Small and medium warehouses wrap pallet loads of many sizes wherever they stand. A turntable means carrying every load to one place, and wrapping by hand is slow and hard on the back. They need a self-propelled pallet stretch wrapper: a battery vehicle that one person walks to a standing load, and which then drives round it alone and winds film on from bottom to top. It must follow any outline without floor marks or teaching. It works indoors on level concrete, often with people nearby, and must not run into them or crush a foot.

| Need | Target or limit |
|---|---|
| Volume | 400 a year |
| Smallest load | half pallet, 800 × 600 mm |
| Film on the load | from 100 mm or less above the floor up to 2.0 m |
| Film roll | 500 mm wide, 250 mm diameter, 76 mm core, 18 kg |
| Film pull | adjustable up to 155 N |
| Speed inside a fence | 95 m/min |
| Speed on open floor | at least 50 m/min, stopping before any rigid part reaches a person ahead |
| Free strip round the load | 1.4 m |
| Length while wrapping | 2.0 m |
| Doorway to pass between jobs | 2.3 m high |
| Mass without film | 400 kg |
| Supply | 24 V on board; 80 loads of 15 turns per charge; recharged from 230 V within 10 h |
| Protection | IP54 |
| Transport | on forks 120 × 35 mm at 310 mm centres, without film |
| Cost to build | 5,000 euros |

**Design reasoning**

**Where the film has to leave**

The film fixes the layout. It must reach within 100 mm of the floor, so the film carriage has to come down beside the chassis, not over it. A mast amidships keeps the weight between the axles, but a 682 mm wide body then blocks the carriage's way down. I put the mast behind the rear axle, with the carriage behind the mast. With a 500 mm roll, the film covers 70 mm to about 2,219 mm between the limit switches.

The price is tipping. With a full roll at the top, 155 N of film pull acts about 1.98 m up: 155 × 1.98 = 307 N m lifting the nose. I estimate another 100 N m from accelerating at 0.4 m/s². With a single 25 mm plate as bulkhead, the weight would set about 425 N m against that when running straight. That would leave less than 20 N m, and nothing at full right lock, where the feeler and its arm swing aft and take some 25 N m off the weight's share. So mass goes forward: both batteries stand ahead of the rear axle, the bulkhead is two 25 mm plates (each 674 × 238 × 25 mm, 31 kg), and another 25 mm plate lies under the deck's nose. The second bulkhead plate adds 31 × 9.81 × 0.37 = 113 N m. The controller halves the ramp in the upper half of the lift's travel, which makes it 513 against 357 N m at full right lock. More ballast can follow within the 400 kg limit, if tests call for it. Mast and carriage are thin sheet for the same reason, and a ledge at the mast's foot, 17 mm off the floor, acts as a skid.

This also settles the drive. A driven front wheel would lose its grip just when the film pulls hardest, so the rear axle drives, through a differential.

**Following the load**

A distance sensor and a steering motor would work, but they add a drive, feedback and safety functions to a machine that may cost 5,000 euros. A spring does the job. It turns the front carrier toward the load, and a 300 mm feeler wheel on an arm holds it off. Running straight, the spring is stretched 72 mm at 4.3 N/mm. That is about 307 N on a 68 mm lever, or 21 N m. The feeler sits 305 mm ahead of the kingpin, so it presses the load with about 70 N. Three post positions adjust this.

The wheelbase is 600 mm. I estimate 38° of steering to round a 600 mm side, so the right lock is 40° and the left 30°. The carrier turns on a hollow kingpin in two 6205 bearings, whose housing is bored in one pass after it is welded into the nose plate. The tiller's cable runs down the kingpin, so steering only twists it.

**Traction, stopping and the hoop**

Film pull plus 2% rolling resistance on 379 kg is 155 + 74 = 229 N, or 29 N m at 125 mm wheel radius. A 500 W motor through 24:1 gives 37 N m for both wheels and 121 rpm, which is 95 m/min. The ramp adds 152 N and brings the need to 48 N m; the peak is 90 N m.

For people, a bumper hoop goes ahead of chassis and tiller. From 60 m/min I allow 32 mm of hoop travel, 100 mm for 0.1 s of delay, and 1²/(2 × 3.1) = 0.16 m of braking: 292 mm. The hoop stands 336 mm ahead of the upright tiller. From 95 m/min the same sum is about 0.6 m. A hoop for that would be some 260 mm longer and take the machine past 2.0 m. So a safety relay holds it to 60 m/min, and a code releases full speed inside a fence. The hoop is 5 mm polypropylene, and only its left post carries a cam and switch. Whether a hit on the right turns that cam within 32 mm has to be worked out; if not, the right post needs its own.

**Lifting the roll**

Carriage, trolley and full roll come to about 59 kg, or 580 N. A strap on a drum is cheaper, but goes slack if the carriage lands on something, and the carriage can then drop. A closed 08B chain can't do that. A 120 W motor and a 100:1 worm give 29 N m on a 15-tooth sprocket of 30.5 mm radius: 950 N at 57 mm/s. The driver's current limit caps the force at 1,500 N, and a spring brake holds the load. At 60 m/min a lap of a 1,200 × 800 mm pallet is about 9.2 m. Full lift speed would climb 525 mm in that time, more than the film's width, so the lift runs slower to overlap the turns.

The mast is 3 mm folded steel, 212 × 158 mm, bolted to a 10 mm foot by six M10 screws. Film pull and carriage bend it by about 430 N m above the foot, under 10 MPa. The pull also acts up to 0.47 m off its middle, and 155 × 0.47 = 73 N m twists a slotted section; that stress and sway are still to be calculated. The mast stops at 2,003 mm and lets the carriage rise past it, so with the carriage lowered the machine is 2,048 mm high over the lifting eye. Acetal wheels on ball bearings run in welded tracks, and shims take up the welding error.

Under the carriage hangs a 3 mm aluminium plate that can rise 10 mm and trips a switch within 5. A full roll comes down to 70 mm, and a plate that ended 40 mm past the roll's axis would leave its outer 85 mm open, so a disc of 254 mm carries the plate under the whole roll. It stays 35 mm off the floor at the lower limit. It stays live there too and stops the machine, because a muted plate would ride over what it meets.

**Pulling the film**

Powered pre-stretch saves film but needs another motor and gearing, and the brief asks only for pull. A rubber-coated roller of 90 mm with an electromagnetic brake of 7 N m gives 7/0.045 = 155 N. The film wraps it by 204° between guide rollers. A 4 m girth per 9.2 m lap means 0.43 m/s of film on average at 60 m/min, so about 70 W of heat, and 110 W at 95 m/min. The brake therefore has fins, with air slots in roof and cover.

**Energy and wiring**

I reckon on 23 A while wrapping: 12 for traction, 6.5 for the lift, the rest for control. Fifteen laps take 2.3 min, or 0.9 Ah, so 80 loads need about 70 Ah. Keeping a fifth in reserve makes that 88 Ah, and two 12 V, 110 Ah gel batteries cover it only if they still give that much at 23 A. Such ratings usually hold for 20 h, so the maker's discharge curve must confirm it. A 12 A charger returns 70 Ah in 6 h plus the final taper.

Emergency stop, door, bumper, crush plate and brake release reach the safety relay on two channels each. It opens two contactors in series. The carriage's cable climbs inside the mast and crosses in an energy chain, behind a guard that keeps it off the roller chain.

**Making 400 a year**

Nearly all the structure is laser-cut S235, folded where needed and welded, then powder coated. It needs no forming dies of its own, and the thickness can differ where weight matters. Body and lid are formed ABS skins of 4 mm, trimmed by router; injection tools of that size would be spread over too few machines. Pins and roller parts are turned or sawn. Transaxle, gearmotor, tyred wheels, batteries and switches are bought.

The chassis is welded first, then takes axle, steering, the hoop's pivots and electrics. The body drops over them. The mast is built on the bench with trolley and chain and bolted on, then lid, carriage, tiller, hoop and feeler follow. For service the lid opens 80°, once a catch has parked the tiller 25° forward. The brake can be freed by a hand lever.

**Check against the brief**

- Smallest load: to be tested; 40° of lock against an estimated 38°.
- Film height: met, 70 to 2,219 mm.
- Roll: met; a 250 mm roll clears the carriage wall by about 8 mm.
- Film pull: 155 N by calculation, adjusted by the brake's current, if the film doesn't slip on the rubber; its grip and the brake's heat are to be tested.
- Fenced speed: met, 95 m/min.
- Open-floor speed: met, 60 m/min. Stopping ahead of chassis and tiller is to be tested: 292 mm against 336. At the feeler it is missed: wheel and arm reach out beyond the hoop's width, and past about 10° of left steering the tyre also leads the hoop. A safety laser scanner on the feeler arm must stop the machine in time; how its field spares the load at corners, and its cost, have to be worked out.
- Free strip: met beside a face, 831 + 346 = 1,177 mm; about 1,240 at corners, to be tested.
- Length: met, 1,767 mm over the hoop, and 1,958 at full left lock with the feeler.
- Doorway: met, 2,048 mm, but only with the carriage lowered; at the upper limit it stands 2,315 mm high.
- Mass: met as drawn, 361 kg; scanner, boxes and foot guard must share the remaining 39 kg.
- Charge and recharge: to be tested; about 70 of 110 Ah.
- IP54: missed for the whole machine. Drives, sensors and buttons are sealed, but lid and covers only shed drips. Open units and terminals under the lid must go into gasketed boxes, with their room and cooling worked out.
- Forks: they fit, with pockets 137 mm wide, 37 mm clear and 309 mm between centres. Balance is to be tested: I estimate the centre of mass 167 mm ahead of the axle, about 43 mm inside the rear fork's outer edge. With a single bulkhead plate that would be only about 25 mm. The front pocket's floor catches its fork if the machine tips.
- Cost: not costed. Spring steering, brake tension, untooled sheet metal and formed skins serve it, but the scanner could take a large part of the 5,000 euros. Parts and hours at 400 a year must be costed before release.

The margin against tipping is only calculated, and needs a pull test with a full roll at the top and the steering at full right lock. At the lower limit a foot meets the crush plate's edge from the side, and the plate trips only once it is lifted; how soon it stops for a foot has to be tested. From 60 m/min the machine runs on some 260 mm after that, while the plate gives only 10, so a guard ahead of the carriage must keep feet out.

The model below has neither the scanner, the gasketed boxes nor the foot guard; all must be in before I release it.

design.py (build123d, millimetres) builds the pieces and their assembly, and ends with product, the parts list, where each made piece names the folder of its shop programs. Part 1 of 6:

FILE: design.py
"""Self-propelled pallet stretch wrapper. x runs from nose to tail with 0 at the rear axle, the pallet is on the +y side."""

import math
from functools import cache

from build123d import *


X, Y, Z = Vector(1, 0, 0), Vector(0, 1, 0), Vector(0, 0, 1)
SIDES = (-1, 1)
CUT, KEEP = Mode.SUBTRACT, Mode.INTERSECT
CLEAR = {3: 3.4, 4: 4.5, 5: 5.5, 6: 6.6, 8: 9, 10: 11, 12: 13.5}  # clearance hole for each thread

# Chassis
HALF_W, SILL_Z, TUB_T = 341, 18, 4
DECK_TOP, DECK_T = 262, 6
DECK_LOW = DECK_TOP - DECK_T
POCKET_X, POCKET_W, POCKET_Z = (-565, -256), 145, 214
TUB_FRONT, TUB_REAR = -562, -139
BULKHEAD_X, BULKHEAD_T, NOSE_PLATE_T, TUB_FLOOR_T = -404, 25, 25, 4  # the heavy plates lie forward, against the weight of mast and carriage
CHEEK_Y, CHEEK_X, CHEEK_T = 262, 125, 5
DECK_NOSE = [(-700, -90, 30), (-628, -285, 20), (POCKET_X[0], -300)]
BODY_SCREW_X, BODY_SCREW_Z, BODY_RAIL_Y, BODY_RAIL_T = (-511, -359, -184, -20), 284, 336, 6
RATING_AT, RATING_SIZE, TAG_T = (-445, 168), (80, 56), 1.5
DECK_WAYS = {"axle": (-62, 150), "nose": (-596, -200)}  # cable holes; the nose's lies outside the front wheels' sweep

# Rear axle
WHEEL_R, WHEEL_W, WHEEL_Y, TREAD_BLOCKS = 125, 64, 271, 36
AXLE_BOLTS = [(a * 38, WHEEL_R + b * 38) for a in SIDES for b in SIDES]
MOTOR_AT = (-45, 62)  # traction motor, from the axle
TRACTION_RATIO = 24
AXLE_SHIM_T, AXLE_PAD, AXLE_SLOT = 2, 50, 24  # shims of 0.5 to 4 make up the gap that welding leaves between the cheeks
AXLE_FLANGE = CHEEK_Y - CHEEK_T - AXLE_SHIM_T
RELEASE_AT, RELEASE_SPAN, RELEASE_PIVOT, RELEASE_SWING = (-90, -230), 58, 28, 40  # the traction brake's hand lever under the lid
HUB_IN, HUB_OUT = 275, 320

# Steering: in the carrier's frame -x is ahead
KINGPIN_X, STEER = -600, 35
LOCK_LEFT, LOCK_RIGHT = 30, 40  # rounding a 600 mm pallet takes 38 degrees
KINGPIN_SEATS, KINGPIN_HOUSING_D, KINGPIN_SEAT_D = (225, 290), 64, 51.98  # N7 for two 6205
STEER_PIN_R, STEER_PIN_D, HOOK_D, SPRING_Z, SPRING_POST_TOP = 70, 25, 16, 290, 307
CIRCLIP_T, CIRCLIP_GROOVE, CIRCLIP_SLOT, CIRCLIP_B, CIRCLIP_LUG, CIRCLIP_GAP, CIRCLIP_HOLE = 2, 55, 2.15, 4.7, 6.7, 7.6, 2.5  # DIN 472 52 x 2, behind each of these bearings
KINGPIN_BORES, TILLER_CABLE_D, DECK_CLIP_AT, WEB_CLIP_X = (12, 10), 5, (-520, 98), -75  # the tiller's cable runs down the steering's axis, clipped above and below
RACK_X, RACK_Y, RACK_T = -612, (227, 245, 263), 8  # three settings of the steering spring
CARRIER_Y, CARRIER_T, CARRIER_LOW, CARRIER_TOP, YOKE_T = 24.5, 5, 78, 203, 8
FRONT_R, FRONT_W, FRONT_Y, FRONT_JOURNAL = 100, 50, 82, 50.2
FEELER_AT, FEELER_SPLAY, FEELER_R, FEELER_W, FEELER_Z, FEELER_HUB = (-305, 681), 33, 150, 100, 125, 76
ARM_W, ARM_H, ARM_T, ARM_ROOT, ARM_TIP = 50, 40, 3, -440, 32
ARM_LEVEL, ARM_BEND, ARM_BEND_R, ARM_RAMP = 140, 25, 120, 80
ARM_SCREW_X, ARM_CAP_T, ARM_SLEEVE_D = (-425, -388, -351), 10, 14
RIB_X, RIB_T, RIB_END = -112, 6, -338  # under the yoke's wing
ARM_Z = CARRIER_TOP - ARM_H / 2
ARM_RISE = 2 * ARM_BEND_R * (1 - math.cos(math.radians(ARM_BEND))) + ARM_RAMP * math.sin(math.radians(ARM_BEND))
FEELER_PIN_D, FEELER_PIN_Z = 25, (37, 361)

# Tiller
TILLER_W, TILLER_H, TILLER_T = 50, 25, 2
TILLER_CENTRE, TILLER_R, TILLER_FROM, TILLER_TO, TILLER_NECK = (415, 280), 630, -14, 62, 32
TILLER_PIVOT, TILLER_SWING, SHOE_T = (-184, 86), 60, 4
STRUT_CRANK, STRUT_ANGLE, STRUT_SHUT, STRUT_SPARE, TILLER_STOP_D = 36, 25, 125, 3, 12
BUFFER_D, BUFFER_L, BUFFER_Z, BUFFER_PLATE_T, CHEEK_NOSE, YOKE_GAP = 25, 20, 178, 6, -170, 2  # the tiller at rest squeezes its buffer by 2
TILLER_PARK, CATCH_R, CATCH_ANGLE, CATCH_PIN_D, CATCH_STROKE, CATCH_THREAD, CATCH_LUG_T = 25, 45, 20, 6, 6, (12, 1.5), 8  # an index plunger parks the tiller clear of the lid
STRUT_SIZE, STAY_SIZE = (8, 18, 15), (6, 15, 12)  # rod and bolt, tube, eye of the gas springs of tiller and lid
POD_W, POD_H, POD_L, POD_R, POD_T, POD_SCREW_Y, POD_BUTTON_Y = 100, 55, 100, 24, 2, 41, 16.5
LOOP_D, LOOP_R, LOOP_OUT, LOOP_TOP = 20, 68, 156, 68

# Bumper
BAND_Z, BAND_T, BAND_NOSE, BAND_Y = (38, 140), 5, -1164, 340  # the band is thick enough to turn its cam against the switch's spring
POST_X, POST_W, POST_T, POST_PIN_D, POST_Z = -533, 20, 8, 12, (30, 142.5)
POST_Y = BAND_Y - BAND_T - POST_T - POST_PIN_D / 2
BAND_SCREW_Z, FOOT_SCREW_X, FOOT_SCREW_Z = (49, 79, 99, 129), (-502, -468), 42
CAM_R, CAM_T, CAM_LIFT, CAM_FLANK, BUMPER_SWING, CROSS_PIN_D = 70, 12, 4, 35, 8, 4  # the switch opens when the post has turned 2.4 degrees
CAM_BACK, HEEL_W, HEEL_R = 11, 7, 3  # the cam's heel ends the post's inward swing on the tub's wall
SWITCH_W, SWITCH_HOLES, SWITCH_HOLE_Z, SWITCH_ROLLER_Z, ROLLER_R = 30, (-10, 10), 36, 67, 5
GLAND_Z, GLAND_OUT = 14, 33  # the switches' side entry
PIN_LOW, CAM_Z = 22, POCKET_Z - SWITCH_W / 2

# Mast
MAST_FRONT, MAST_REAR, MAST_Y, MAST_BEVEL, MAST_LIP, MAST_T = 98, 256, 106, 22, 62, 3
MAST_LOW, MAST_TOP, CAP_T, PAD_T = 25, 1995, 4, 4
MAST_IN, CAP_Z = MAST_FRONT + MAST_T, MAST_TOP + CAP_T
MAST_BOLTS = [(s * 50, z) for s in SIDES for z in (215, 320, 480)]
FOOT_T, FOOT_TOP = 10, 520
SLOT_Y, SLOT_Z, STRIP_T, STRIP_SCREW_Y, STRIP_SCREW_Z = 26, (45, 1985), 1.5, 73, (190, 738, 1286, 1834)
NAME_AT, NAME_SIZE = (195, 1768), (54, 208)
EYE_X = 128
HOOD_Y, HOOD_X, HOOD_BEVEL, HOOD_TOP, HOOD_LOW, HOOD_SLOPE, HOOD_T = 100, 9, 41, 1980, 1514, 42, 1.5
HOOD_BAR_Z, HOOD_SCREW_Y = (1600, 1971), 50
BEACON_Z, BEACON_SCREW_Y = 1440, 18
MAST_WAYS = {"foot": (0, 400), "motor": (20, 1636)}  # cable holes
LANE_Y, EDGE_LANE_Y = 34, -88  # where cables lie on the front wall
CLIP_D, CLIP_T, CLIP_REACH = 8, 1.2, 12
MAST_CLIPS = [(y, z) for y in (EDGE_LANE_Y, -LANE_Y) for z in (700, 1030, 1370)] + [(LANE_Y, 700), (LANE_Y, 990)]

# Lift
LIFT_DOWN, LIFT_UP, LIFT_LOW = 660, 1030, 630  # to the buffers, and to the lower limit switch
TRACK_X, TRACK_GAP, TRACK_T, TRACK_DEEP, GUIDE_D = 202, 50.8, 3, 22, 50
TROLLEY_X, TROLLEY_T, TROLLEY_Y, ARM_D, TROLLEY_ARM_Z = TRACK_X + 10, 8, 70, 25, (726, 940)
TROLLEY_Z = (MAST_LOW + PAD_T + LIFT_DOWN, CAP_Z - PAD_T - LIFT_UP)
CHAIN_PITCH, CHAIN_LINKS, CHAIN_ROLLER, CHAIN_H, CHAIN_W, TEETH = 12.7, 304, 8.51, 11.8, 17, 15  # ISO 606 08B-1
CHAIN_X, DRIVE_Z = 140, 1915
CHAIN_R = CHAIN_PITCH / 2 / math.sin(math.pi / TEETH)
IDLER_Z = DRIVE_Z - (CHAIN_LINKS - TEETH) / 2 * CHAIN_PITCH
SPROCKET_T, SPROCKET_L, PULSE_T = 7.2, 28, 3
CLAMP_Z, CLAMP_SCREW_X = DRIVE_Z - 86.5 * CHAIN_PITCH, (CHAIN_X - 14, CHAIN_X + 14)
LUG_T, COMB_T, COMB_HALF = 8, 6, 17
WHEEL_BEARING, WHEEL_SHIM_T = (15, 35, 11), 2  # shims of 0 to 4 behind each guide wheel are picked for the mast's narrowest place
LOOP_Y, LOOP_Z, LOOP_LOW, LOOP_BEND, LOOP_W, LOOP_H = 72, 1000, 60, 38, 16, 12  # the energy chain: its fixed end, its lowest bight, its radius and section
LOOP_X, LOOP_END_L, LOOP_FLOOR, LOOP_SCREW_Z, LOOP_TAB_T = MAST_IN + LOOP_H / 2 + 2 * LOOP_BEND, 30, 2.3, (-7, 7), 4
GUARD_Y, GUARD_T, GUARD_DEEP, GUARD_LOW = 61.5, 2, 67, 40
GEAR_SCREWS = [(a * 26.5, DRIVE_Z + b * 26.5) for a in SIDES for b in SIDES]
LIFT_SENSOR = (20, 1856)
TENSIONER_T, TENSIONER_Z, TENSIONER_SCREW_Z, TENSION_LUG_Z, WELD_NUT_PILOT = 15, (58, 180), (116, 148), 188, 10.5
TRIP_Z, TRIP_LEAD = (750, 810), 7  # a switch opens when its roller is so far up the cam
LIMIT_Y, LIMIT_Z, LIMIT_X = -55, (TRIP_Z[0] + TRIP_LEAD - LIFT_LOW, 1822), 140
BAR_L, BAR_SWITCH, BAR_HOLES = 230, 167, (16, 95, 209)

# Film carriage
CAR_FRONT, CAR_REAR, CAR_LEFT, CAR_RIGHT, CAR_TOP = 310, 603, -85, 310, 1296
CAR_BEVEL = ((567, CAR_LEFT), (CAR_REAR, 12))
FLOOR_Z, ROOF_Z, PLATE_T, CASE_T, COVER_T, DOOR_T = 683, 1210, 5, 2, 1.5, 1.5
CASE_X = CAR_FRONT + CASE_T
COVER_LOW, COVER_SCREW, DOOR_TOP, DOOR_EDGE = 1218, (418, 1231), 1250, (531, 215)
VENT_X, VENT_Z, VENT_RINGS = 380, (769, 1141), (34, 23, 12)
MOUNT_Y, MOUNT_T, MOUNT_Z, MOUNT_LIP, GUSSET_SIZE = 62, 6, (690, 1000), 38, (44, 52)
MOUNT_SCREWS = [(s * 36, z) for s in SIDES for z in (722, 850, 975)]
SPINE_Y, SPINE_T, SPINE_DEEP = 54, 3, 25  # the channel inside the front wall that ties the mount to floor and roof
CRUSH_GAP, CRUSH_T, CRUSH_INSET, CRUSH_TONGUE, CRUSH_DISC_D, CRUSH_SINK_D = 10, 3, 10, (36, 40), 254, 9  # the disc lies under a full roll of 250
CRUSH_Z = FLOOR_Z - PLATE_T - CRUSH_GAP
HANGERS, HANGER_D, HANGER_HEAD_D, HANGER_H, CRUSH_PRESS = [(365, -55), (510, 250), (520, -10), (350, 270)], 10, 20, 17, 1  # the first two work the switches, which are set 1 in
FLOOR_CLIP_AT = (400, 110)
CAR_WAY_Z = 830
ROLL_AT, ROLL_D, ROLL_L, ROLL_Z, CORE_D = (455, -215), 151, 500, 700, 76
POST_TOP, SEAT_TOP, SPINDLE_TOP, CONE_Z = 768, 771, 1089, 1069
DRAG_D, DRAG_WIRE, DRAG_COILS, DRAG_FREE, DRAG_L = 16, 1.6, 3, 20, 14  # 45 N on the roll's seat as drawn; the knurled nut sets it
SEAT_FLAT, SEAT_FLAT_Z, CORE_CLIP_W, CORE_CLIP_T, CORE_CLIP_SCREWS = 31, 702, 24, 0.5, [(s * 6, 711) for s in SIDES]
# The film passes the entry roller, lies on 204 degrees of the brake roller between the next two, and leaves round the last, which keeps it off the door when it trails aft.
# For threading, the middle two stand 30 off the rubber and 60 apart, and a hand goes in beside each of them
GUIDES, GUIDE_TUBE_D, GUIDE_ROD_D = [(515, -71), (575, 55), (575, 135), (545, 285)], 20, 10
BRAKE_AT, DRUM_D, DRUM_T, RUBBER_D, DRUM_Z = (500, 95), 76, 2, 90, (690, 1202)
BRAKE_PCD, COIL_PCD, HOUSING_TOP, COIL_R, COIL_H = 106, 88, 1233, 40, 26
BRAKE_KEY, BRAKE_KEY_Z, BRAKE_KEY_FLOOR, BRAKE_SHAFT_TOP = (16, 5), 1269, 4.5, 1285
BRAKE_SPRING_D, BRAKE_SPRING_WIRE, BRAKE_SPRING_COILS, BRAKE_SPRING_FREE, BRAKE_SPRING_L = 18, 1.2, 2, 13, 8  # 11 N keep the armature on its lining
ROOF_VENTS, COVER_VENTS = [(350 + 28 * k, 262) for k in range(6)], [(450 + 16 * k, 1265) for k in range(8)]  # the brake's air rises from the grilles through these
CASE_SCREW_X, CASE_SCREW_Z, SMALL_CLIP_D = 326, (724, 954, 1186), 4
DOOR_PIVOT, DOOR_SWING, LATCH_IN, LATCH_Z, MAGNET_Z = (590, 235), 100, 34, (742, 1151), (1228, 1243)
PHOTOCELL_AT, SUPPLY_AT, SUPPLY_SIZE, JUNCTION_AT, JUNCTION_SIZE = (400, 1150), (402, 165), (90, 50, 28, 2), (402, -5), (90, 50, 36, 5)

# Under the lid
BATTERY_SIZE, BATTERY_X, BATTERY_Y, TRAY_T, TRAY_PLAY = (172, 330, 205), (-470, -294), -100, 2, 3  # well forward, against the weight of mast and carriage
BATTERY_TOP = DECK_TOP + TRAY_T + BATTERY_SIZE[2]
TIE_X, TIE_L = (-571, -193), 225
BOARD_Y, BOARD_T = 215, 5  # the upright that carries the electrics and the lid
LID_PIVOT, LID_SWING, NECK_T, NECK_R = (195, 655), 80, 8, (142, 162)
STAY_FOOT, STAY_CRANK = (163, 497), 42  # the lid's gas spring
UNITS = {  # x, z, span of its screws, height, depth, terminals, fins
    "traction": (-190, 318, 150, 90, 36, 6, 12), "lift": (-205, 455, 110, 70, 30, 5, 8), "contactor": (-50, 318, 72, 50, 60, 3, 0),
    "breaker": (-55, 440, 90, 80, 66, 6, 0), "charger": (-135, 390, 220, 88, 60, 4, 16), "terminals": (-140, 560, 230, 24, 30, 17, 0)}
DECK_UNITS = {"relay": (-105, -120, 110, 70, 45, 7, 0), "contactor": (-90, -10, *UNITS["contactor"][2:])}  # x, y, and as above
BOARD_WAY, BOARD_TOP, EARTH_AT = (-125, 515), 585, (-165, 622)
INLET_AT, INLET_CUT, INLET_SCREW_X = (-120, 622), (27.5, 32), 20  # IEC 60320 C14 with a fuse drawer

# Body: nose and tail are arcs in plan; each lean is (foot z, mm in over LEAN_RISE, power)
BODY_WALL, DRAFT, LEAN_RISE = 4, 0.02, 500
NOSE_X, NOSE_R, NOSE_LEAN = -737, 480, (215, 246, 2.7)
TAIL_X, TAIL_R, TAIL_LEAN = 245, 570, (215, 70, 1.8)
FLANK_Y, FLANK_LEAN = HALF_W, (DECK_TOP, 76, 2)
VAULT_Z, VAULT_R, VAULT_FALL = 783, 300, 0.16
CORNER_BLEND, SHOULDER_BLEND = 90, 125
BODY_HEART = (-245, 0, 110)
GROOVE_W, LEDGE_DEEP = 16, 14
SEAM = [(76, 0, 770), (74, 80, 758), (60, 140, 738), (10, 172, 728), (-120, 176, 745), (-280, 178, 765), (-400, 180, 740), (-473, 176, 695), (-517, 149, 667), (-536, 105, 660),
        (-542, 0, 664), (-551, -132, 639), (-552, -216, 608), (-550, -272, 570), (-538, -303, 530), (-521, -319, 495), (-497, -324, 464), (-462, -326, 441), (-410, -327, 433),
        (-330, -327, 433), (-250, -327, 433), (-170, -327, 433), (-90, -327, 433), (-35, -324, 441), (4, -322, 470), (25, -316, 517), (36, -300, 576), (54, -268, 632), (72, -198, 701), (76, -115, 748)]
# Lid and keypad
LID_WALL, LID_PROUD, LID_RIM, LID_ROLL, LID_ROLL_W = 4, 5, 8, 4, 22
LID_HEART, LID_LEAN, LID_STRAIGHT_Z = (-240, -10, 400), (DECK_TOP, 106, 2.8), 700
LID_BLEND, LID_BROW, LID_EDGE, LID_REAR_X, LID_BEVEL, RIDGE = 46, 28, 20, 38, 0.6, (26, 872)
PANEL_TILT, PANEL_AT = 24, (-135, -96, 818)
PANEL_UP = (0, -math.sin(math.radians(PANEL_TILT)), math.cos(math.radians(PANEL_TILT)))
PANEL = Plane(PANEL_AT, (1, 0, 0), PANEL_UP)
LOCK_X, LOCK_Z, LOCK_L, LOCK_CAM, LOCK_SEAT = -248, 517, 20, 40, 20
STRIKER_Z, STRIKER_W, STRIKER_UP, STRIKER_T, STRIKER_SCREW_X = 466, 46, 24, 1.5, 17  # the plate behind the ledge, which the lock's cam grips
SCOOP_HALF, SCOOP_Z, SCOOP_RISE, SCOOP_FOOT, SCOOP_DEEP, SCOOP_WALL = 88, 500, 108, 410, 14, 0.4
HEM_FRONT, HEM_REAR, ARCH, NOTCH_GAP = 215, 131, ((31, DECK_TOP + 0.5), (110, 210), (142, 131)), 4
FINGER_HALF, FINGER_RISE = 72, 44
HATCH = [(-384, -321, 45), (122, -321, 36), (174, -130, 200), (172, 191, 40), (-376, 194, 70)]  # the opening under the lid, seen square to the keypad
KEYPAD_SIZE, KEYPAD_T, FILM_T, KEYPAD_SCREW = (316, 226), 2, 0.5, (139, 88)
WINDOW = (120, -82, 98)  # half its length, its lower and upper edge
STOP_AT, START_AT = (22, -56), (-30, -56)
KEYS = [(u, v) for u in (-102, -68, 66, 100) for v in (-72, -34, 4, 42, 80)] + [(-30, v) for v in (12, 46, 80)]
DISPLAYS, DISPLAY_SIZE = [(18, v) for v in (2, 41, 80)], (40, 20)
CARD_SIZE, CARD_T, CARD_V, CARD_POSTS, CARD_DROP = (180, 110), 2.4, 32, (83, 48), 16
CARD_PLUGS = {"harness": (52, 46), "start": (30, -48), "displays": (-82, 8), "keys": (82, -6)}  # on the card


# ---------------------------------------------------------------- features


def at(point, axis=Z, along=None):
    """The place whose z points along axis."""
    return (Plane(point, along, axis) if along is not None else Plane(point, z_dir=axis)).location


def polar(radius, degrees, centre=(0, 0)):
    return centre[0] + radius * math.cos(math.radians(degrees)), centre[1] + radius * math.sin(math.radians(degrees))


def outline(corners):
    """A face from its corners (u, v), or (u, v, radius) where one is rounded."""
    spots, ends, edges = [Vector(*c[:2]) for c in corners], [], []
    for k, (corner, p) in enumerate(zip(corners, spots)):
        back, on = (spots[k - 1] - p).normalized(), (spots[(k + 1) % len(spots)] - p).normalized()
        radius, half = corner[2] if len(corner) > 2 else 0, math.radians(back.get_angle(on)) / 2
        ends.append((p + back * radius / math.tan(half), p + on * radius / math.tan(half)))
        if radius:
            edges.append(Edge.make_three_point_arc(ends[-1][0], p + (back + on).normalized() * radius * (1 / math.sin(half) - 1), ends[-1][1]))
    edges += [Edge.make_line(a[1], b[0]) for a, b in zip(ends, ends[1:] + ends[:1]) if (a[1] - b[0]).length > 1e-6]
    return Face(Wire.combine(edges)[0])


def strip(path, t, r):
    """The corners of a folded sheet's section: path runs along one face, the metal lies to its left, r is the inside radius."""
    spots = [Vector(*p) for p in path]
    ways = [(b - a).normalized() for a, b in zip(spots, spots[1:])]
    near, far = [], []
    for p, a, b in zip(spots, ways[:1] + ways, ways + ways[-1:]):
        turn, q = a.cross(b).Z, p + Z.cross(a + b) * t / (1 + a.dot(b))
        radii = (0, 0) if abs(turn) < 1e-9 else (r + t, r) if turn > 0 else (r, r + t)
        near.append((p.X, p.Y, radii[0]))
        far.append((q.X, q.Y, radii[1]))
    return near + far[::-1]


def prism(axis, section, low, high, mode=Mode.ADD):
    """Extrudes a section, or its corners, along an axis. Across Z it is drawn in (x, y), across Y in (x, z), across X in (y, z)."""
    plane = axis if isinstance(axis, Plane) else Plane.XY if axis == Z else Plane.XZ if axis == Y else Plane.YZ
    way = plane.z_dir if isinstance(axis, Plane) else axis
    face = outline(section) if isinstance(section, list) else section
    extrude(face.moved(Location(way * low) * plane.location), amount=high - low, dir=way, mode=mode)


def oblong(u0, u1, v0, v1, r=0):
    return [(u0, v0, r), (u1, v0, r), (u1, v1, r), (u0, v1, r)]


def block(x0, x1, y0, y1, z0, z1, r=0, mode=Mode.ADD):
    prism(Z, oblong(x0, x1, y0, y1, r), z0, z1, mode)


def rounds(axis, spots, d, low, high, mode=Mode.ADD):
    """Round bosses along an axis, at spots across it."""
    with BuildSketch() as discs:
        with Locations(*spots):
            Circle(d / 2)
    prism(axis, discs.sketch, low, high, mode)


def holes(axis, spots, d, low=-3000, high=3000):
    rounds(axis, spots, d, low, high, CUT)


def turned(profile, mode=Mode.ADD):
    """Revolves corners (radius, z) about Z."""
    revolve(outline(profile).moved(Plane.XZ.location), Axis.Z, mode=mode)


def blind_threads(places, tapped_deep, drilled_deep):
    """Blind M4 holes that run down from each place."""
    section = outline([(0, 0), (2, 0), (2, -tapped_deep), (1.65, -tapped_deep), (1.65, -drilled_deep), (0, -drilled_deep - 1)]).moved(Plane.XZ.location)
    for place in places:
        revolve(section.moved(place), Axis.Z.located(place), mode=CUT)


def hexagon(across, low, high, mode=Mode.ADD):
    prism(Z, [polar(across / math.sqrt(3), 60 * k) for k in range(6)], low, high, mode)


def flanged(corners, z, t, r, legs):
    """A plate whose outer face lies at z, with a leg folded square along each edge; legs point up if positive. Corners run anticlockwise."""
    way, inner = math.copysign(1, legs[0]), strip([corners[-1], *corners, corners[0]], r + t, 0)[len(corners) + 3:-1][::-1]
    prism(Z, [c[:2] for c in inner], min(z, z + way * t), max(z, z + way * t))
    spots = [Vector(*c[:2]) for c in inner]
    edges = [b - a for a, b in zip(spots, spots[1:] + spots[:1])]
    reach = [r * math.tan(math.radians(a.get_angle(b)) / 2) - 0.2 for a, b in zip(edges[-1:] + edges, edges + edges[:1])]  # the legs meet at the corners
    for k, (spot, edge, leg) in enumerate(zip(spots, edges, legs)):
        frame = Plane((spot.X, spot.Y, z), edge.cross(Z), -edge * way)
        with BuildSketch() as bend:
            with Locations((0, r + t)):
                Circle(r + t)
                Circle(r, mode=CUT)
            Rectangle(r + t, r + t, align=Align.MIN, mode=KEEP)
        prism(frame, bend.sketch, *sorted((-way * t / 2, -way * (edge.length - t / 2))))
        prism(frame, oblong(r, r + t, r + t, abs(leg)), *sorted((way * reach[k], -way * (edge.length + reach[k + 1]))))


# ---------------------------------------------------------------- body and lid
# Both are formed skins. Their faces are given by the sizes above, blended into each other, and lofted through rings of points.


def blend(a, b, reach):
    """Rounds the outside edge between two faces, given as distances from them."""
    return max(a, b) + max(1 - abs(a - b) / reach, 0) ** 3 * reach / 6


def ease(t):
    t = min(max(t, 0), 1)
    return t * t * (3 - 2 * t)


def leaning(out, z, lean, straight_from=1e4):
    """Distance from a wall that stands upright at its foot and leans in above it."""
    foot, amount, power = lean
    t = max(min(z, straight_from) - foot, 0) / LEAN_RISE
    slope = amount * power * t ** (power - 1) / LEAN_RISE
    return (out + amount * t ** power + slope * max(z - straight_from, 0)) / math.hypot(1, slope)


def body_form(x, y, z):
    nose = leaning(NOSE_X + y * y / (2 * NOSE_R) - x + DRAFT * (z - DECK_TOP), z, NOSE_LEAN)
    tail = leaning(x - TAIL_X + y * y / (2 * TAIL_R) + DRAFT * (z - DECK_TOP), z, TAIL_LEAN)
    flank = leaning(abs(y) - FLANK_Y + DRAFT * (z - DECK_TOP), z, FLANK_LEAN)
    vault = z - VAULT_Z + y * y / (2 * VAULT_R) + VAULT_FALL * x
    return blend(max(nose, tail), blend(flank, vault, SHOULDER_BLEND), CORNER_BLEND)


def lid_form(x, y, z):
    nose = leaning(NOSE_X + y * y / (2 * NOSE_R) - x, z, NOSE_LEAN, LID_STRAIGHT_Z) - LID_PROUD
    arch = math.hypot((x - LOCK_X) / SCOOP_HALF, max(z - SCOOP_Z, 0) / SCOOP_RISE)
    scoop = SCOOP_DEEP * ease((1 - arch) / SCOOP_WALL) * ease((z - SCOOP_FOOT) / SCOOP_RISE)
    flank = leaning(-y - FLANK_Y, z, LID_LEAN) - LID_PROUD + scoop
    top = (y - PANEL_AT[1]) * PANEL_UP[1] + (z - PANEL_AT[2]) * PANEL_UP[2]
    back = (y - RIDGE[0] + z - RIDGE[1]) * math.sqrt(0.5)
    crown = blend(blend(flank, top, LID_BLEND), back, LID_EDGE)
    rear = (x - LID_REAR_X + LID_BEVEL * crown) / math.hypot(1, LID_BEVEL)
    return blend(blend(crown, nose, LID_BROW), rear, LID_EDGE)


def onto(form, centre, point, depth=0.0):
    """Where the line from centre through point meets the form, or lies depth under it."""
    way, a, b = [p - c for p, c in zip(point, centre)], 0.9, 1.1
    off = lambda t: form(*(c + t * w for c, w in zip(centre, way))) + depth
    fa, fb = off(a), off(b)
    while abs(fb) > 1e-4:
        a, fa, b = b, fb, b - max(min(fb * (b - a) / (fb - fa), 0.3), -0.3)
        fb = off(b)
    return Vector(*(c + b * w for c, w in zip(centre, way)))


def wall_of(ribs, wall):
    """The outer and the inner face of a wall of even thickness, lofted round through a ring of ribs."""
    count, last = len(ribs), len(ribs[0]) - 1
    inward = lambda k, i: (ribs[(k + 1) % count][i] - ribs[k - 1][i]).cross(ribs[k][min(i + 1, last)] - ribs[k][max(i - 1, 0)]).normalized()
    inner = [[p - inward(k, i) * wall for i, p in enumerate(rib)] for k, rib in enumerate(ribs)]
    sides = [[Wire([Edge.make_spline(rib, parameters=list(range(last + 1)))]) for rib in side] for side in (ribs, inner)]
    return [Shell.make_loft([*wires, wires[0]]).face() for wires in sides]


def rims(face):
    """The two closed edges of such a face, the longer first."""
    return sorted((e for e in face.edges() if e.is_closed), key=lambda e: -e.length)


def closed(outer, inner):
    return Solid(Shell([outer, inner, *(Face.make_surface_from_curves(a, b) for a, b in zip(rims(outer), rims(inner)))])).fix()


@cache
def seam(count):
    line = Edge.make_spline([onto(body_form, BODY_HEART, p) for p in SEAM], periodic=True)
    return [onto(body_form, BODY_HEART, line.position_at(k / count)) for k in range(count)]


@cache
def body_faces():
    """Rings from the hem up to the seam, down its groove and in over the ledge on which the lid lies."""
    spokes, crest = [], Vector(BODY_HEART[0], -50, VAULT_Z)
    for k, top in enumerate(edge := seam(150)):
        up = (onto(body_form, BODY_HEART, top + (top - BODY_HEART).cross(edge[(k + 1) % len(edge)] - edge[k - 1]).normalized()) - top).normalized()
        turn = 2 * math.pi * k / len(edge) + math.radians(20)  # each rib starts about under its place on the seam
        hem = onto(body_form, BODY_HEART, Vector(BODY_HEART) + Vector(450 * math.cos(turn), 380 * math.sin(turn), 0))
        start, reach = top - up * GROOVE_W, (top - hem).length
        path = [(1 - t) * hem + t * start + (up * -0.3 * reach + (start - hem) * 0.3) * (t * t * (1 - t)) for t in (1 - (1 - i / 22) ** 1.4 for i in range(22))]
        steps = [-GROOVE_W + GROOVE_W * i / 4 for i in range(9)]
        spoke = [onto(body_form, BODY_HEART, p) for p in path]
        for s in steps + [GROOVE_W + s for s in (5, 12, 22, 34, 46, 58)]:
            flush = onto(body_form, BODY_HEART, top + up * min(s, GROOVE_W) + (up + (crest - top).normalized() * 3 * ease((s - GROOVE_W) / 60)).normalized() * max(s - GROOVE_W, 0))
            outward = Vector(*(body_form(*(flush + d)) - body_form(*(flush - d)) for d in (Vector(1, 0, 0), Vector(0, 1, 0), Vector(0, 0, 1)))).normalized()
            spoke.append(flush - outward * LEDGE_DEEP * ease((s + GROOVE_W * 0.75) / (1.75 * GROOVE_W)))
        spokes.append(spoke)
    return wall_of(spokes[33:] + spokes[:33], BODY_WALL)  # the loft closes on the far flank


@cache
def lid_faces():
    """Rings from just past the seam, over the rolled edge and in to the window under the keypad; in the keypad's frame."""
    spokes, up, edge = [], Vector(PANEL_UP), seam(200)
    for k, rim in enumerate(edge):
        flat = PANEL.to_local_coords(rim)
        hub = PANEL.from_local_coords(Vector(flat.X, flat.Y, 0) / math.hypot(flat.X / 95, flat.Y / 60))
        miss, reach = rim + up * (LID_RIM + LID_ROLL) - onto(lid_form, LID_HEART, rim), (hub - rim).length
        spoke = []
        for t in ((i / 44) ** 1.15 for i in range(45)):
            roll = max(1 - t * reach / LID_ROLL_W, 0) ** 2
            p = onto(lid_form, LID_HEART, rim + (hub - rim) * t) + miss * ease(1 - t / 0.4) - up * LID_ROLL * roll
            off = p - lock_frame().origin  # the lock has a flat seat
            spoke.append(PANEL.to_local_coords(p - lock_frame().z_dir * off.dot(lock_frame().z_dir) * ease(2 - off.length / LOCK_SEAT)))
        down, out = (spoke[0] - spoke[1]).normalized(), (PANEL.to_local_coords(edge[(k + 1) % len(edge)]) - PANEL.to_local_coords(edge[k - 1])).cross(Z).normalized()
        spokes.append([spoke[0] + down * s + out * s * s / 36 for s in (22, 16, 10.5, 5)] + spoke)  # it flares out where it is trimmed
    return wall_of(spokes, LID_WALL)


@cache
def lid_outline(spans=32):
    """The seam, seen square to the keypad, as a pair of tangent arcs for each span."""
    line = Edge.make_spline([tuple(PANEL.to_local_coords(p))[:2] for p in seam(60)], periodic=True)
    marks, arcs = [(line @ ((k + 0.3) / spans), line % ((k + 0.3) / spans)) for k in range(spans)], []
    for (a, out), (b, into) in zip(marks, marks[1:] + marks[:1]):
        middle = (a + b) / 2 + (out - into) * (b - a).length / 8
        arcs += [Edge.make_tangent_arc(p, way, middle) if way.get_angle(middle - p) > 0.2 else Edge.make_line(p, middle) for p, way in ((a, out), (b, -into))]
    return Face(Wire.combine(arcs)[0])


@cache
def lock_frame():
    seat = onto(lid_form, (LOCK_X, 0, LOCK_Z), (LOCK_X, -320, LOCK_Z))
    out = Vector(0, *(lid_form(*(seat + d)) - lid_form(*(seat - d)) for d in (Y, Z))).normalized()
    return Plane(seat, out.cross(X) * -1, out)


@cache
def striker_frame():
    """On the outside of the ledge, between the striker's two screws; y runs up."""
    seat = onto(body_form, (LOCK_X, 0, STRIKER_Z), (LOCK_X, -320, STRIKER_Z), LEDGE_DEEP)
    above = onto(body_form, (LOCK_X, 0, STRIKER_Z + STRIKER_UP), (LOCK_X, -320, STRIKER_Z + STRIKER_UP), LEDGE_DEEP)
    return Plane(seat, X, X.cross(above - seat))


@cache
def finger_notch():
    """Centre and radius of the arc that is cut from the lid's lower edge."""
    low, top = (PANEL.to_local_coords(onto(lid_form, (LOCK_X, 0, z), (LOCK_X, -320, z))) for z in (433, 433 + FINGER_RISE))
    rise = top.Y - low.Y
    radius = (FINGER_HALF ** 2 + rise ** 2) / (2 * rise)
    return (top.X, top.Y - radius), radius


MAST_NOTCH = Plane((MAST_FRONT - NOTCH_GAP - 4, 0, 740), (0, 1, 0), (1, 0, 1))  # cut at 45 degrees, over shoulder and tail at once
NOTCH_CORNERS = oblong(-MAST_Y - NOTCH_GAP, MAST_Y + NOTCH_GAP, -600, 19, 8)
SIDE_CUT_R = 3.2
SIDE_CUT = [(POCKET_X[0] - 2.5, HEM_FRONT), (POCKET_X[0] - 2.5, ARCH[0][1]), ARCH[0]]
KEYPAD_SCREWS = [(a * KEYPAD_SCREW[0], b * KEYPAD_SCREW[1]) for a in SIDES for b in SIDES]
STRIKER_SCREWS = [(s * STRIKER_SCREW_X, 0) for s in SIDES]
WINDOW_CORNERS = oblong(-WINDOW[0], WINDOW[0], *WINDOW[1:], 10)


@cache
def make_body():
    with BuildPart() as body:
        add(closed(*body_faces()))
        with BuildSketch() as skirt:
            with BuildLine():
                FilletPolyline(*SIDE_CUT, radius=SIDE_CUT_R)
                ThreePointArc(*ARCH)
                Polyline(ARCH[2], (300, HEM_REAR), (300, 0), (-800, 0), (-800, HEM_FRONT), SIDE_CUT[0])
            make_face()
        prism(Y, skirt.sketch, -400, 400, CUT)
        prism(PANEL, HATCH, -330, 100, CUT)
        prism(MAST_NOTCH, NOTCH_CORNERS, -400, 100, CUT)
        holes(Y, [(x, BODY_SCREW_Z) for x in BODY_SCREW_X], CLEAR[6])
        holes(striker_frame(), STRIKER_SCREWS, CLEAR[4], -10, 5)
    return body.part


@cache
def make_lid():
    with BuildPart() as lid:
        add(closed(*lid_faces()))
        prism(Z, lid_outline(), -400, 50, KEEP)
        prism(Z, WINDOW_CORNERS, -20, 20, CUT)
        holes(Z, [finger_notch()[0]], 2 * finger_notch()[1])
        holes(Z, KEYPAD_SCREWS, CLEAR[5])
        holes(Plane(PANEL.location.inverse() * lock_frame().location), [(0, 0)], 19.5, -15, 15)
    return lid.part


# ---------------------------------------------------------------- chassis


def corners_of(centre, size, inset):
    return [(centre[0] + a * (size[0] / 2 - inset), centre[1] + b * (size[1] / 2 - inset)) for a in SIDES for b in SIDES]


BUMPER_SWITCH = at((POST_X, -POST_Y + CAM_R + SWITCH_ROLLER_Z, CAM_Z), -Y, X)
BUMPER_SWITCH_SCREWS = [(POST_X + u, BUMPER_SWITCH.position.Y - SWITCH_HOLE_Z) for u in SWITCH_HOLES]


DECK_UNIT_SCREWS = [(x + s * span / 2, y) for x, y, span, *_ in [*DECK_UNITS.values(), (*RELEASE_AT, RELEASE_SPAN)] for s in SIDES]


def steering_slot(wide):
    """The way of the steering pin; its ends in the deck are the steering's stops."""
    play = math.degrees(0.5 / STEER_PIN_R)
    with BuildSketch() as swing:
        SlotArc(Edge.make_three_point_arc(*(polar(STEER_PIN_R, a, (KINGPIN_X, 0)) for a in (180 - LOCK_RIGHT + play, 180, 180 + LOCK_LEFT - play))), wide)
    prism(Z, swing.sketch, 0, DECK_TOP, CUT)


def both_sides(half):
    return half + [(x, -y, *r) for x, y, *r in half[::-1]]


def make_deck():
    half = [*DECK_NOSE, (POCKET_X[0], -HALF_W), (30, -HALF_W), (30, -CHEEK_Y, 10), (CHEEK_X, -CHEEK_Y, 14), (CHEEK_X, -MAST_Y - 1), (MAST_FRONT - FOOT_T, -MAST_Y - 1)]
    with BuildPart() as deck:
        prism(Z, both_sides(half), DECK_LOW, DECK_TOP)
        steering_slot(STEER_PIN_D + 1)
        holes(Z, [(KINGPIN_X, 0)], KINGPIN_HOUSING_D + 0.3)
        holes(Z, DECK_WAYS.values(), 40)
        holes(Z, [(x, BATTERY_Y) for x in TIE_X] + [(RACK_X, y) for y in RACK_Y], 6)
        holes(Z, DECK_UNIT_SCREWS, 5)
        holes(Z, [(DECK_CLIP_AT[0], DECK_CLIP_AT[1] + CLIP_REACH)], 4)
    return deck.part


def make_nose_plate():
    """Under the deck's nose: it leads the kingpin's load into the front fork pocket."""
    with BuildPart() as plate:
        prism(Z, both_sides(DECK_NOSE), DECK_LOW - NOSE_PLATE_T, DECK_LOW)
        steering_slot(STEER_PIN_D + 3)
        for (x, y), r in (((KINGPIN_X, 0), KINGPIN_HOUSING_D / 2 + 0.15), (DECK_WAYS["nose"], 28)):
            prism(Z, [(x - r, y - r, r), (0, y - r), (0, y + r), (x - r, y + r, r)], 0, DECK_TOP, CUT)
    return plate.part


@cache
def make_fork_pocket():
    with BuildPart() as pocket:
        prism(Y, strip([(0, DECK_LOW), (0, POCKET_Z), (POCKET_W, POCKET_Z), (POCKET_W, DECK_LOW)], TUB_T, TUB_T), -HALF_W, HALF_W)
        holes(Z, [(x - POCKET_X[0], y) for x, y in BUMPER_SWITCH_SCREWS], 4)
    return pocket.part


def make_tub():
    with BuildPart() as tub:
        prism(Z, strip([(TUB_FRONT, -HALF_W), (TUB_REAR, -HALF_W), (TUB_REAR, HALF_W), (TUB_FRONT, HALF_W)], TUB_T, TUB_T), SILL_Z, DECK_LOW)
        for x in POCKET_X:
            prism(Y, oblong(x - 0.2, x + POCKET_W + 0.2, POCKET_Z, 300, 2 * TUB_T), -400, 400, CUT)
        prism(Y, [(-600, 0), (-492, 0), (POST_X + 13, SILL_Z + 10), (POST_X + 13, 143), (-548, 143), (TUB_FRONT, 157), (-600, 157)], -400, 400, CUT)
        prism(Y, [(-600, 100), (POST_X + 13, 100), (POST_X + 13, 152), (BULKHEAD_X - 1, 152, 8), (BULKHEAD_X - 1, 300), (-600, 300)], 300, 400, CUT)  # the feeler arm swings in here
        holes(Y, [(x, FOOT_SCREW_Z) for x in FOOT_SCREW_X], CLEAR[6])
        holes(Y, corners_of(RATING_AT, RATING_SIZE, 5), 3, -400, -300)
    return tub.part


@cache
def make_bulkhead():
    with BuildPart() as wall:
        prism(X, oblong(TUB_T - HALF_W, HALF_W - TUB_T, SILL_Z, DECK_LOW, 3), BULKHEAD_X, BULKHEAD_X + BULKHEAD_T)
    return wall.part


def make_tub_floor():
    wide, front, rear = HALF_W - TUB_T, BULKHEAD_X + 2 * BULKHEAD_T, TUB_REAR - TUB_T
    with BuildPart() as floor:
        prism(Z, [(front, -wide), (rear, -wide, 6), (rear, wide, 6), (front, wide)], SILL_Z, SILL_Z + TUB_FLOOR_T)
        holes(Z, [(-270, s * 200) for s in SIDES], 20)  # drains
    return floor.part


def axle_slot(way):
    """Takes the axle's tube, and flares at its open end; way is 1 if that is the upper one."""
    r = AXLE_SLOT
    half = [(r, WHEEL_R - way * r, r), (r, WHEEL_R + way * 85), (r + 10, WHEEL_R + way * WHEEL_R)]
    return half + [(-x, *rest) for x, *rest in half[::-1]]


@cache
def make_axle_shim():
    with BuildPart() as shim:
        prism(Y, oblong(-AXLE_PAD, AXLE_PAD, WHEEL_R - AXLE_PAD, WHEEL_R + AXLE_PAD, 6), -AXLE_SHIM_T / 2, AXLE_SHIM_T / 2)
        prism(Y, axle_slot(1), -5, 5, CUT)
        holes(Y, AXLE_BOLTS, CLEAR[10])
    return shim.part


def make_left_cheek():
    with BuildPart() as cheek:
        prism(Z, strip([(TUB_REAR, -CHEEK_Y), (CHEEK_X, -CHEEK_Y), (CHEEK_X, -MAST_Y - 1), (70, -MAST_Y - 1)], CHEEK_T, 8), SILL_Z, DECK_LOW)
        prism(Y, oblong(-200, POCKET_X[1] + POCKET_W + 0.2, POCKET_Z, 300, 2 * TUB_T), -300, -200, CUT)
        prism(Y, axle_slot(-1), -300, -200, CUT)
        holes(Y, AXLE_BOLTS, CLEAR[10], -300, -200)
    return cheek.part


def mirrored(piece):
    with BuildPart() as other:
        mirror(piece, Plane.XZ)
    return other.part


def make_right_cheek():
    return mirrored(make_left_cheek())


def make_mast_foot():
    with BuildPart() as foot:
        prism(X, [(-MAST_Y - 1, 17), (MAST_Y + 1, 17), (MAST_Y + 1, FOOT_TOP, 10), (-MAST_Y - 1, FOOT_TOP, 10)], MAST_FRONT - FOOT_T, MAST_FRONT)
        holes(X, MAST_BOLTS, 10)
        holes(X, [MAST_WAYS["foot"]], 56)
        holes(X, [(0, z) for z in TENSIONER_SCREW_Z], 24)  # for the tensioner's weld nuts
    return foot.part


@cache
def make_foot_gusset():
    x = MAST_FRONT - FOOT_T
    with BuildPart() as gusset:
        prism(Y, [(x - 100, DECK_TOP), (x, DECK_TOP), (x, FOOT_TOP - 15), (x - 15, FOOT_TOP - 15), (x - 100, DECK_TOP + 15)], -4, 4)
    return gusset.part


def make_mast_ledge():
    """Carries the mast while it is bolted on, and is the skid on which the machine sits back before it could tip or the carriage could ground."""
    with BuildPart() as ledge:
        prism(Z, [(MAST_FRONT, -60), (MAST_REAR - 6, -60, 10), (MAST_REAR - 6, 60, 10), (MAST_FRONT, 60)], MAST_LOW - 8, MAST_LOW)
    return ledge.part


@cache
def make_buffer_pad():
    with BuildPart() as pad:
        block(-12, 12, -40, 40, 0, PAD_T, 3)
    return pad.part


@cache
def make_body_rail():
    with BuildPart() as rail:
        prism(Y, [(-530, DECK_TOP), (0, DECK_TOP), (0, BODY_SCREW_Z + 11, 4), (-530, BODY_SCREW_Z + 11, 4)], -BODY_RAIL_T / 2, BODY_RAIL_T / 2)
        holes(Y, [(x, BODY_SCREW_Z) for x in BODY_SCREW_X], 6)
    return rail.part


def tag(size):
    with BuildPart() as plate:
        block(-size[0] / 2, size[0] / 2, -size[1] / 2, size[1] / 2, 0, TAG_T, 2)
        holes(Z, corners_of((0, 0), size, 5), CLEAR[3])
    return plate.part


def make_rating_plate():
    return tag(RATING_SIZE)


def make_name_plate():
    with BuildPart() as plate:
        add(tag(NAME_SIZE))
        holes(Z, [(s * (NAME_SIZE[0] / 2 - 5), 0) for s in SIDES], 2)
    return plate.part


def lobed(d, lobes, depth):
    """A wheel whose lobes a proximity switch counts."""
    step = 360 / lobes
    return [polar(r, (k + f) * step) for k in range(lobes) for r, f in ((d / 2 - depth, -0.25), (d / 2, -0.25), (d / 2, 0.25), (d / 2 - depth, 0.25))]


def make_axle_pulse_wheel():
    with BuildPart() as wheel:
        prism(Z, lobed(70, 4, 18), 0, PULSE_T)
        with BuildSketch() as bore:
            Circle(5.1)
            Rectangle(8.2, 12, mode=KEEP)  # two flats drive it
        prism(Z, bore.sketch, 0, PULSE_T, CUT)
    return wheel.part

AXLE_SENSOR = (MOTOR_AT[0], WHEEL_R + MOTOR_AT[1] + 27)
AXLE_SENSOR_SCREWS = [(x, WHEEL_R + 52) for x in (14, 34)]


def make_sensor_bracket():
    with BuildPart() as bracket:
        prism(Z, strip([(-62, -72), (-2, -72), (-2, -45), (46, -45)], 2, 2)[::-1], WHEEL_R + 40, AXLE_SENSOR[1] + 16)
        holes(Y, [AXLE_SENSOR], 12.5)
        holes(Y, AXLE_SENSOR_SCREWS, CLEAR[5])
    return bracket.part


# ---------------------------------------------------------------- steering and feeler

ARM = Pos(*FEELER_AT) * Rot(0, 0, 90 + FEELER_SPLAY)  # x runs out along the feeler arm, 0 at its pin
KINGPIN_LOW, KINGPIN_SHOULDER, KINGPIN_FLARE = 130, 32, 1.5
WEB_Z = KINGPIN_LOW + 4
CIRCLIP_Z = (KINGPIN_SEATS[0] + 15, KINGPIN_SEATS[1] - CIRCLIP_T)
CIRCLIP_SLOT_Z = (CIRCLIP_Z[0] + CIRCLIP_T - CIRCLIP_SLOT, CIRCLIP_Z[1])  # each ring lies on the flank that its bearing presses it to


def on_arm(x, y=0):
    return tuple((ARM * Pos(x, y)).position)[:2]


def on_tiller(degrees, out=0):
    return polar(TILLER_R + out, 180 - degrees, TILLER_CENTRE)


def strut_pin(swing):
    return polar(STRUT_CRANK, 270 - STRUT_ANGLE + swing, TILLER_PIVOT)


def catch_pin(swing):
    return polar(CATCH_R, CATCH_ANGLE + swing, TILLER_PIVOT)


STRUT_FOOT = (strut_pin(TILLER_SWING)[0] + STRUT_SHUT + STRUT_SPARE, strut_pin(TILLER_SWING)[1])
SHOE_HEEL = ((strut_pin(0)[0] + 12, strut_pin(0)[1] - 11), (TILLER_PIVOT[0] + 18, TILLER_PIVOT[1] - 6))


def tiller_stop():
    """The middle of the pin that the shoes' heels meet when the tiller is pulled right down."""
    low, high = (Vector(*p) - Vector(*TILLER_PIVOT) for p in SHOE_HEEL)
    way = (high - low).normalized()
    return tuple(Vector(*TILLER_PIVOT) + (low + way * 10 + way.cross(Z) * TILLER_STOP_D / 2).rotate(Axis.Z, TILLER_SWING))[:2]


def kingpin_housing(seat_d):
    low, high, r, seat = KINGPIN_SEATS[0], KINGPIN_SEATS[1] + 15, KINGPIN_HOUSING_D / 2, seat_d / 2
    lead = 26.5 - seat
    with BuildPart() as housing:
        turned([(26.5, low), (r - 1, low), (r, low + 1), (r, high - 1), (r - 1, high), (26.5, high), (seat, high - lead), (seat, low + lead)])
        for z in CIRCLIP_SLOT_Z:
            rounds(Z, [(0, 0)], CIRCLIP_GROOVE, z, z + CIRCLIP_SLOT, CUT)
    return housing.part


def make_kingpin_housing():
    """It is bored through in one pass after it is welded into the nose plate; the later seam to the deck keeps 20 from both seats."""
    return kingpin_housing(KINGPIN_SEAT_D)


@cache
def make_circlip():
    r = CIRCLIP_GROOVE / 2
    with BuildPart() as ring:  # sprung into its groove
        with BuildSketch():
            Circle(r)
            with Locations((0, -0.2 * CIRCLIP_B)):
                Circle(r - 0.8 * CIRCLIP_B, mode=CUT)
            with Locations((0, -r)):
                Rectangle(CIRCLIP_GAP + 4 * CIRCLIP_HOLE, 2 * CIRCLIP_LUG + CIRCLIP_HOLE)
                Rectangle(CIRCLIP_GAP, r, mode=CUT)
            Circle(r, mode=Mode.INTERSECT)
        extrude(amount=CIRCLIP_T)
        holes(Z, [(s * (CIRCLIP_GAP / 2 + CIRCLIP_HOLE), CIRCLIP_LUG - CIRCLIP_HOLE / 2 - r) for s in SIDES], CIRCLIP_HOLE)
    return ring.part


def make_kingpin():
    r, top = KINGPIN_SHOULDER / 2, KINGPIN_SEATS[1] + 14
    with BuildPart() as pin:  # 25 k5 for two 6205, M20 x 1.5
        turned([(0, KINGPIN_LOW), (r - 1, KINGPIN_LOW), (r, KINGPIN_LOW + 1), (r, KINGPIN_SEATS[0]), (12.5, KINGPIN_SEATS[0]), (12.5, top - 0.5), (12, top), (8.8, top), (8.8, top + 3), (10, top + 3), (10, top + 17), (9, top + 18), (0, top + 18)])
        wide, bore, flare = *(d / 2 for d in KINGPIN_BORES), KINGPIN_FLARE / math.tan(math.radians(30))
        turned([(0, KINGPIN_LOW), (wide + KINGPIN_FLARE, KINGPIN_LOW), (wide, KINGPIN_LOW + flare), (wide, KINGPIN_SEATS[0]), (bore, KINGPIN_SEATS[0] + 0.6 * (wide - bore)),
                (bore, top + 18 - flare), (bore + KINGPIN_FLARE, top + 18), (0, top + 18)], CUT)
    return pin.part


def tube(d, wall, length):
    with BuildPart() as piece:
        turned(oblong(d / 2 - wall, d / 2, 0, length))
    return piece.part


def make_kingpin_spacer():
    return tube(30, 2, KINGPIN_SEATS[1] - KINGPIN_SEATS[0] - 15)


@cache
def make_carrier_cheek():
    px, pz = TILLER_PIVOT
    (fx, fz), (sx, sz) = STRUT_FOOT, tiller_stop()
    with BuildPart() as cheek:
        prism(Y, [(121, CARRIER_LOW, 6), (121, CARRIER_TOP), (CHEEK_NOSE, CARRIER_TOP), (CHEEK_NOSE, pz + 14, 4), (px - 14, pz + 14, 13), (px - 14, pz - 14, 13), (sx - 14, pz - 14), (sx - 11, sz - 13, 8), (sx + 12, sz - 13, 8), (sx + 22, CARRIER_LOW),
                  (fx - 22, CARRIER_LOW), (fx - 10, fz - 10, 8), (fx + 10, fz - 10, 8), (fx + 22, CARRIER_LOW)], -CARRIER_T / 2, CARRIER_T / 2)
        holes(Y, [(0, FRONT_R)], 25.3)
        holes(Y, [TILLER_PIVOT], 10.3)
        holes(Y, [STRUT_FOOT], STRUT_SIZE[0] + 0.3)
        holes(Y, [tiller_stop()], TILLER_STOP_D + 0.3)
        holes(Y, [catch_pin(TILLER_PARK)], CATCH_PIN_D + 0.5)
    return cheek.part


def make_tiller_stop():
    return bar(TILLER_STOP_D, TILLER_W + 2 * SHOE_T)


def make_carrier_web():
    with BuildPart() as web:
        block(-120, 110, CARRIER_T - CARRIER_Y, CARRIER_Y - CARRIER_T, WEB_Z, WEB_Z + CARRIER_T)
        holes(Z, [(0, 0)], KINGPIN_SHOULDER + 0.3)
        holes(Z, [(WEB_CLIP_X, CLIP_REACH)], 4)
    return web.part


def make_buffer_plate():
    with BuildPart() as plate:
        prism(X, oblong(-CARRIER_Y + 1, CARRIER_Y - 1, BUFFER_Z - BUFFER_D, CARRIER_TOP), CHEEK_NOSE - BUFFER_PLATE_T, CHEEK_NOSE)
        holes(X, [(0, BUFFER_Z)], 6)
    return plate.part


def make_yoke():
    """The carrier's top plate: its nose backs up the tiller's buffer, and its wing carries the feeler arm."""
    nose = YOKE_GAP + TILLER_CENTRE[0] - math.sqrt((TILLER_R - TILLER_H / 2) ** 2 - (TILLER_CENTRE[1] - CARRIER_TOP) ** 2)
    with BuildPart() as yoke:
        prism(Z, [(nose, -18), (CHEEK_NOSE, -34, 6), (121, -34, 6), (121, 34, 6), (-60, 34, 30), (-60, 200, 80), (*on_arm(ARM_ROOT - 10, -30), 30), (*on_arm(-335, -30), 8), (*on_arm(-335, 38), 8),
                  (*on_arm(-392, 38), 40), (-140, 190, 80), (-165, 40, 20), (nose, 18)], CARRIER_TOP, CARRIER_TOP + YOKE_T)
        holes(Z, [(0, 0)], KINGPIN_SHOULDER + 0.3)
        holes(Z, [(-STEER_PIN_R, 0)], STEER_PIN_D + 0.3)
        holes(Z, [on_arm(x) for x in ARM_SCREW_X], 8)
    return yoke.part


def make_yoke_rib():
    """Runs from the right cheek along the feeler arm to past its last bolt, so that the wing bears a step on the feeler."""
    end, way = Vector(*on_arm(RIB_END, ARM_W / 2 + 1)), Vector(*polar(1, 90 + FEELER_SPLAY))
    knee = end + way * (RIB_X - end.X) / way.X
    with BuildPart() as rib:
        prism(Z, strip([(RIB_X, CARRIER_Y), (knee.X, knee.Y), (end.X, end.Y)], RIB_T, 8), CARRIER_TOP - ARM_H, CARRIER_TOP)
    return rib.part


def hook_groove(top):
    """The top of a post, with the groove in which the spring's hook lies."""
    r = HOOK_D / 2
    return [(r, SPRING_Z - 3), (r - 2, SPRING_Z - 3), (r - 2, SPRING_Z + 3), (r, SPRING_Z + 3), (r, top - 1), (r - 1, top), (0, top)]


def make_steering_pin():
    r = STEER_PIN_D / 2
    with BuildPart() as pin:
        turned([(0, CARRIER_TOP), (r - 1, CARRIER_TOP), (r, CARRIER_TOP + 1), (r, DECK_TOP + 2), (HOOK_D / 2, DECK_TOP + 6), *hook_groove(SPRING_Z + 16)])
    return pin.part


def make_spring_post():
    with BuildPart() as post:
        turned([(0, DECK_TOP + 0.5), (5.45, DECK_TOP + 0.5), (5.95, DECK_TOP + 1), (5.95, DECK_TOP + RACK_T), (HOOK_D / 2, DECK_TOP + RACK_T), *hook_groove(SPRING_POST_TOP)])
        holes(Z, [(0, 0)], CLEAR[6])
    return post.part


def make_spring_rack():
    with BuildPart() as rack:
        block(RACK_X - 14, RACK_X + 14, RACK_Y[0] - 14, RACK_Y[-1] + 14, DECK_TOP, DECK_TOP + RACK_T, 6)
        holes(Z, [(RACK_X, y) for y in RACK_Y], 12.2)
    return rack.part


CARRIER = Pos(KINGPIN_X, 0, 0) * Rot(0, 0, -STEER)
SPRING_ENDS = ((CARRIER * Pos(-STEER_PIN_R, 0, SPRING_Z)).position, Vector(RACK_X, RACK_Y[1], SPRING_Z))
SPRING_WAY = (SPRING_ENDS[1] - SPRING_ENDS[0]).normalized()
SPRING_D, SPRING_WIRE, SPRING_L = 38, 4.5, (SPRING_ENDS[1] - SPRING_ENDS[0]).length - HOOK_D
SPRING_FREE, SPRING_COILS = round(SPRING_L) - 30, 26


def make_steering_spring():
    return tube(SPRING_D, SPRING_WIRE, SPRING_L)
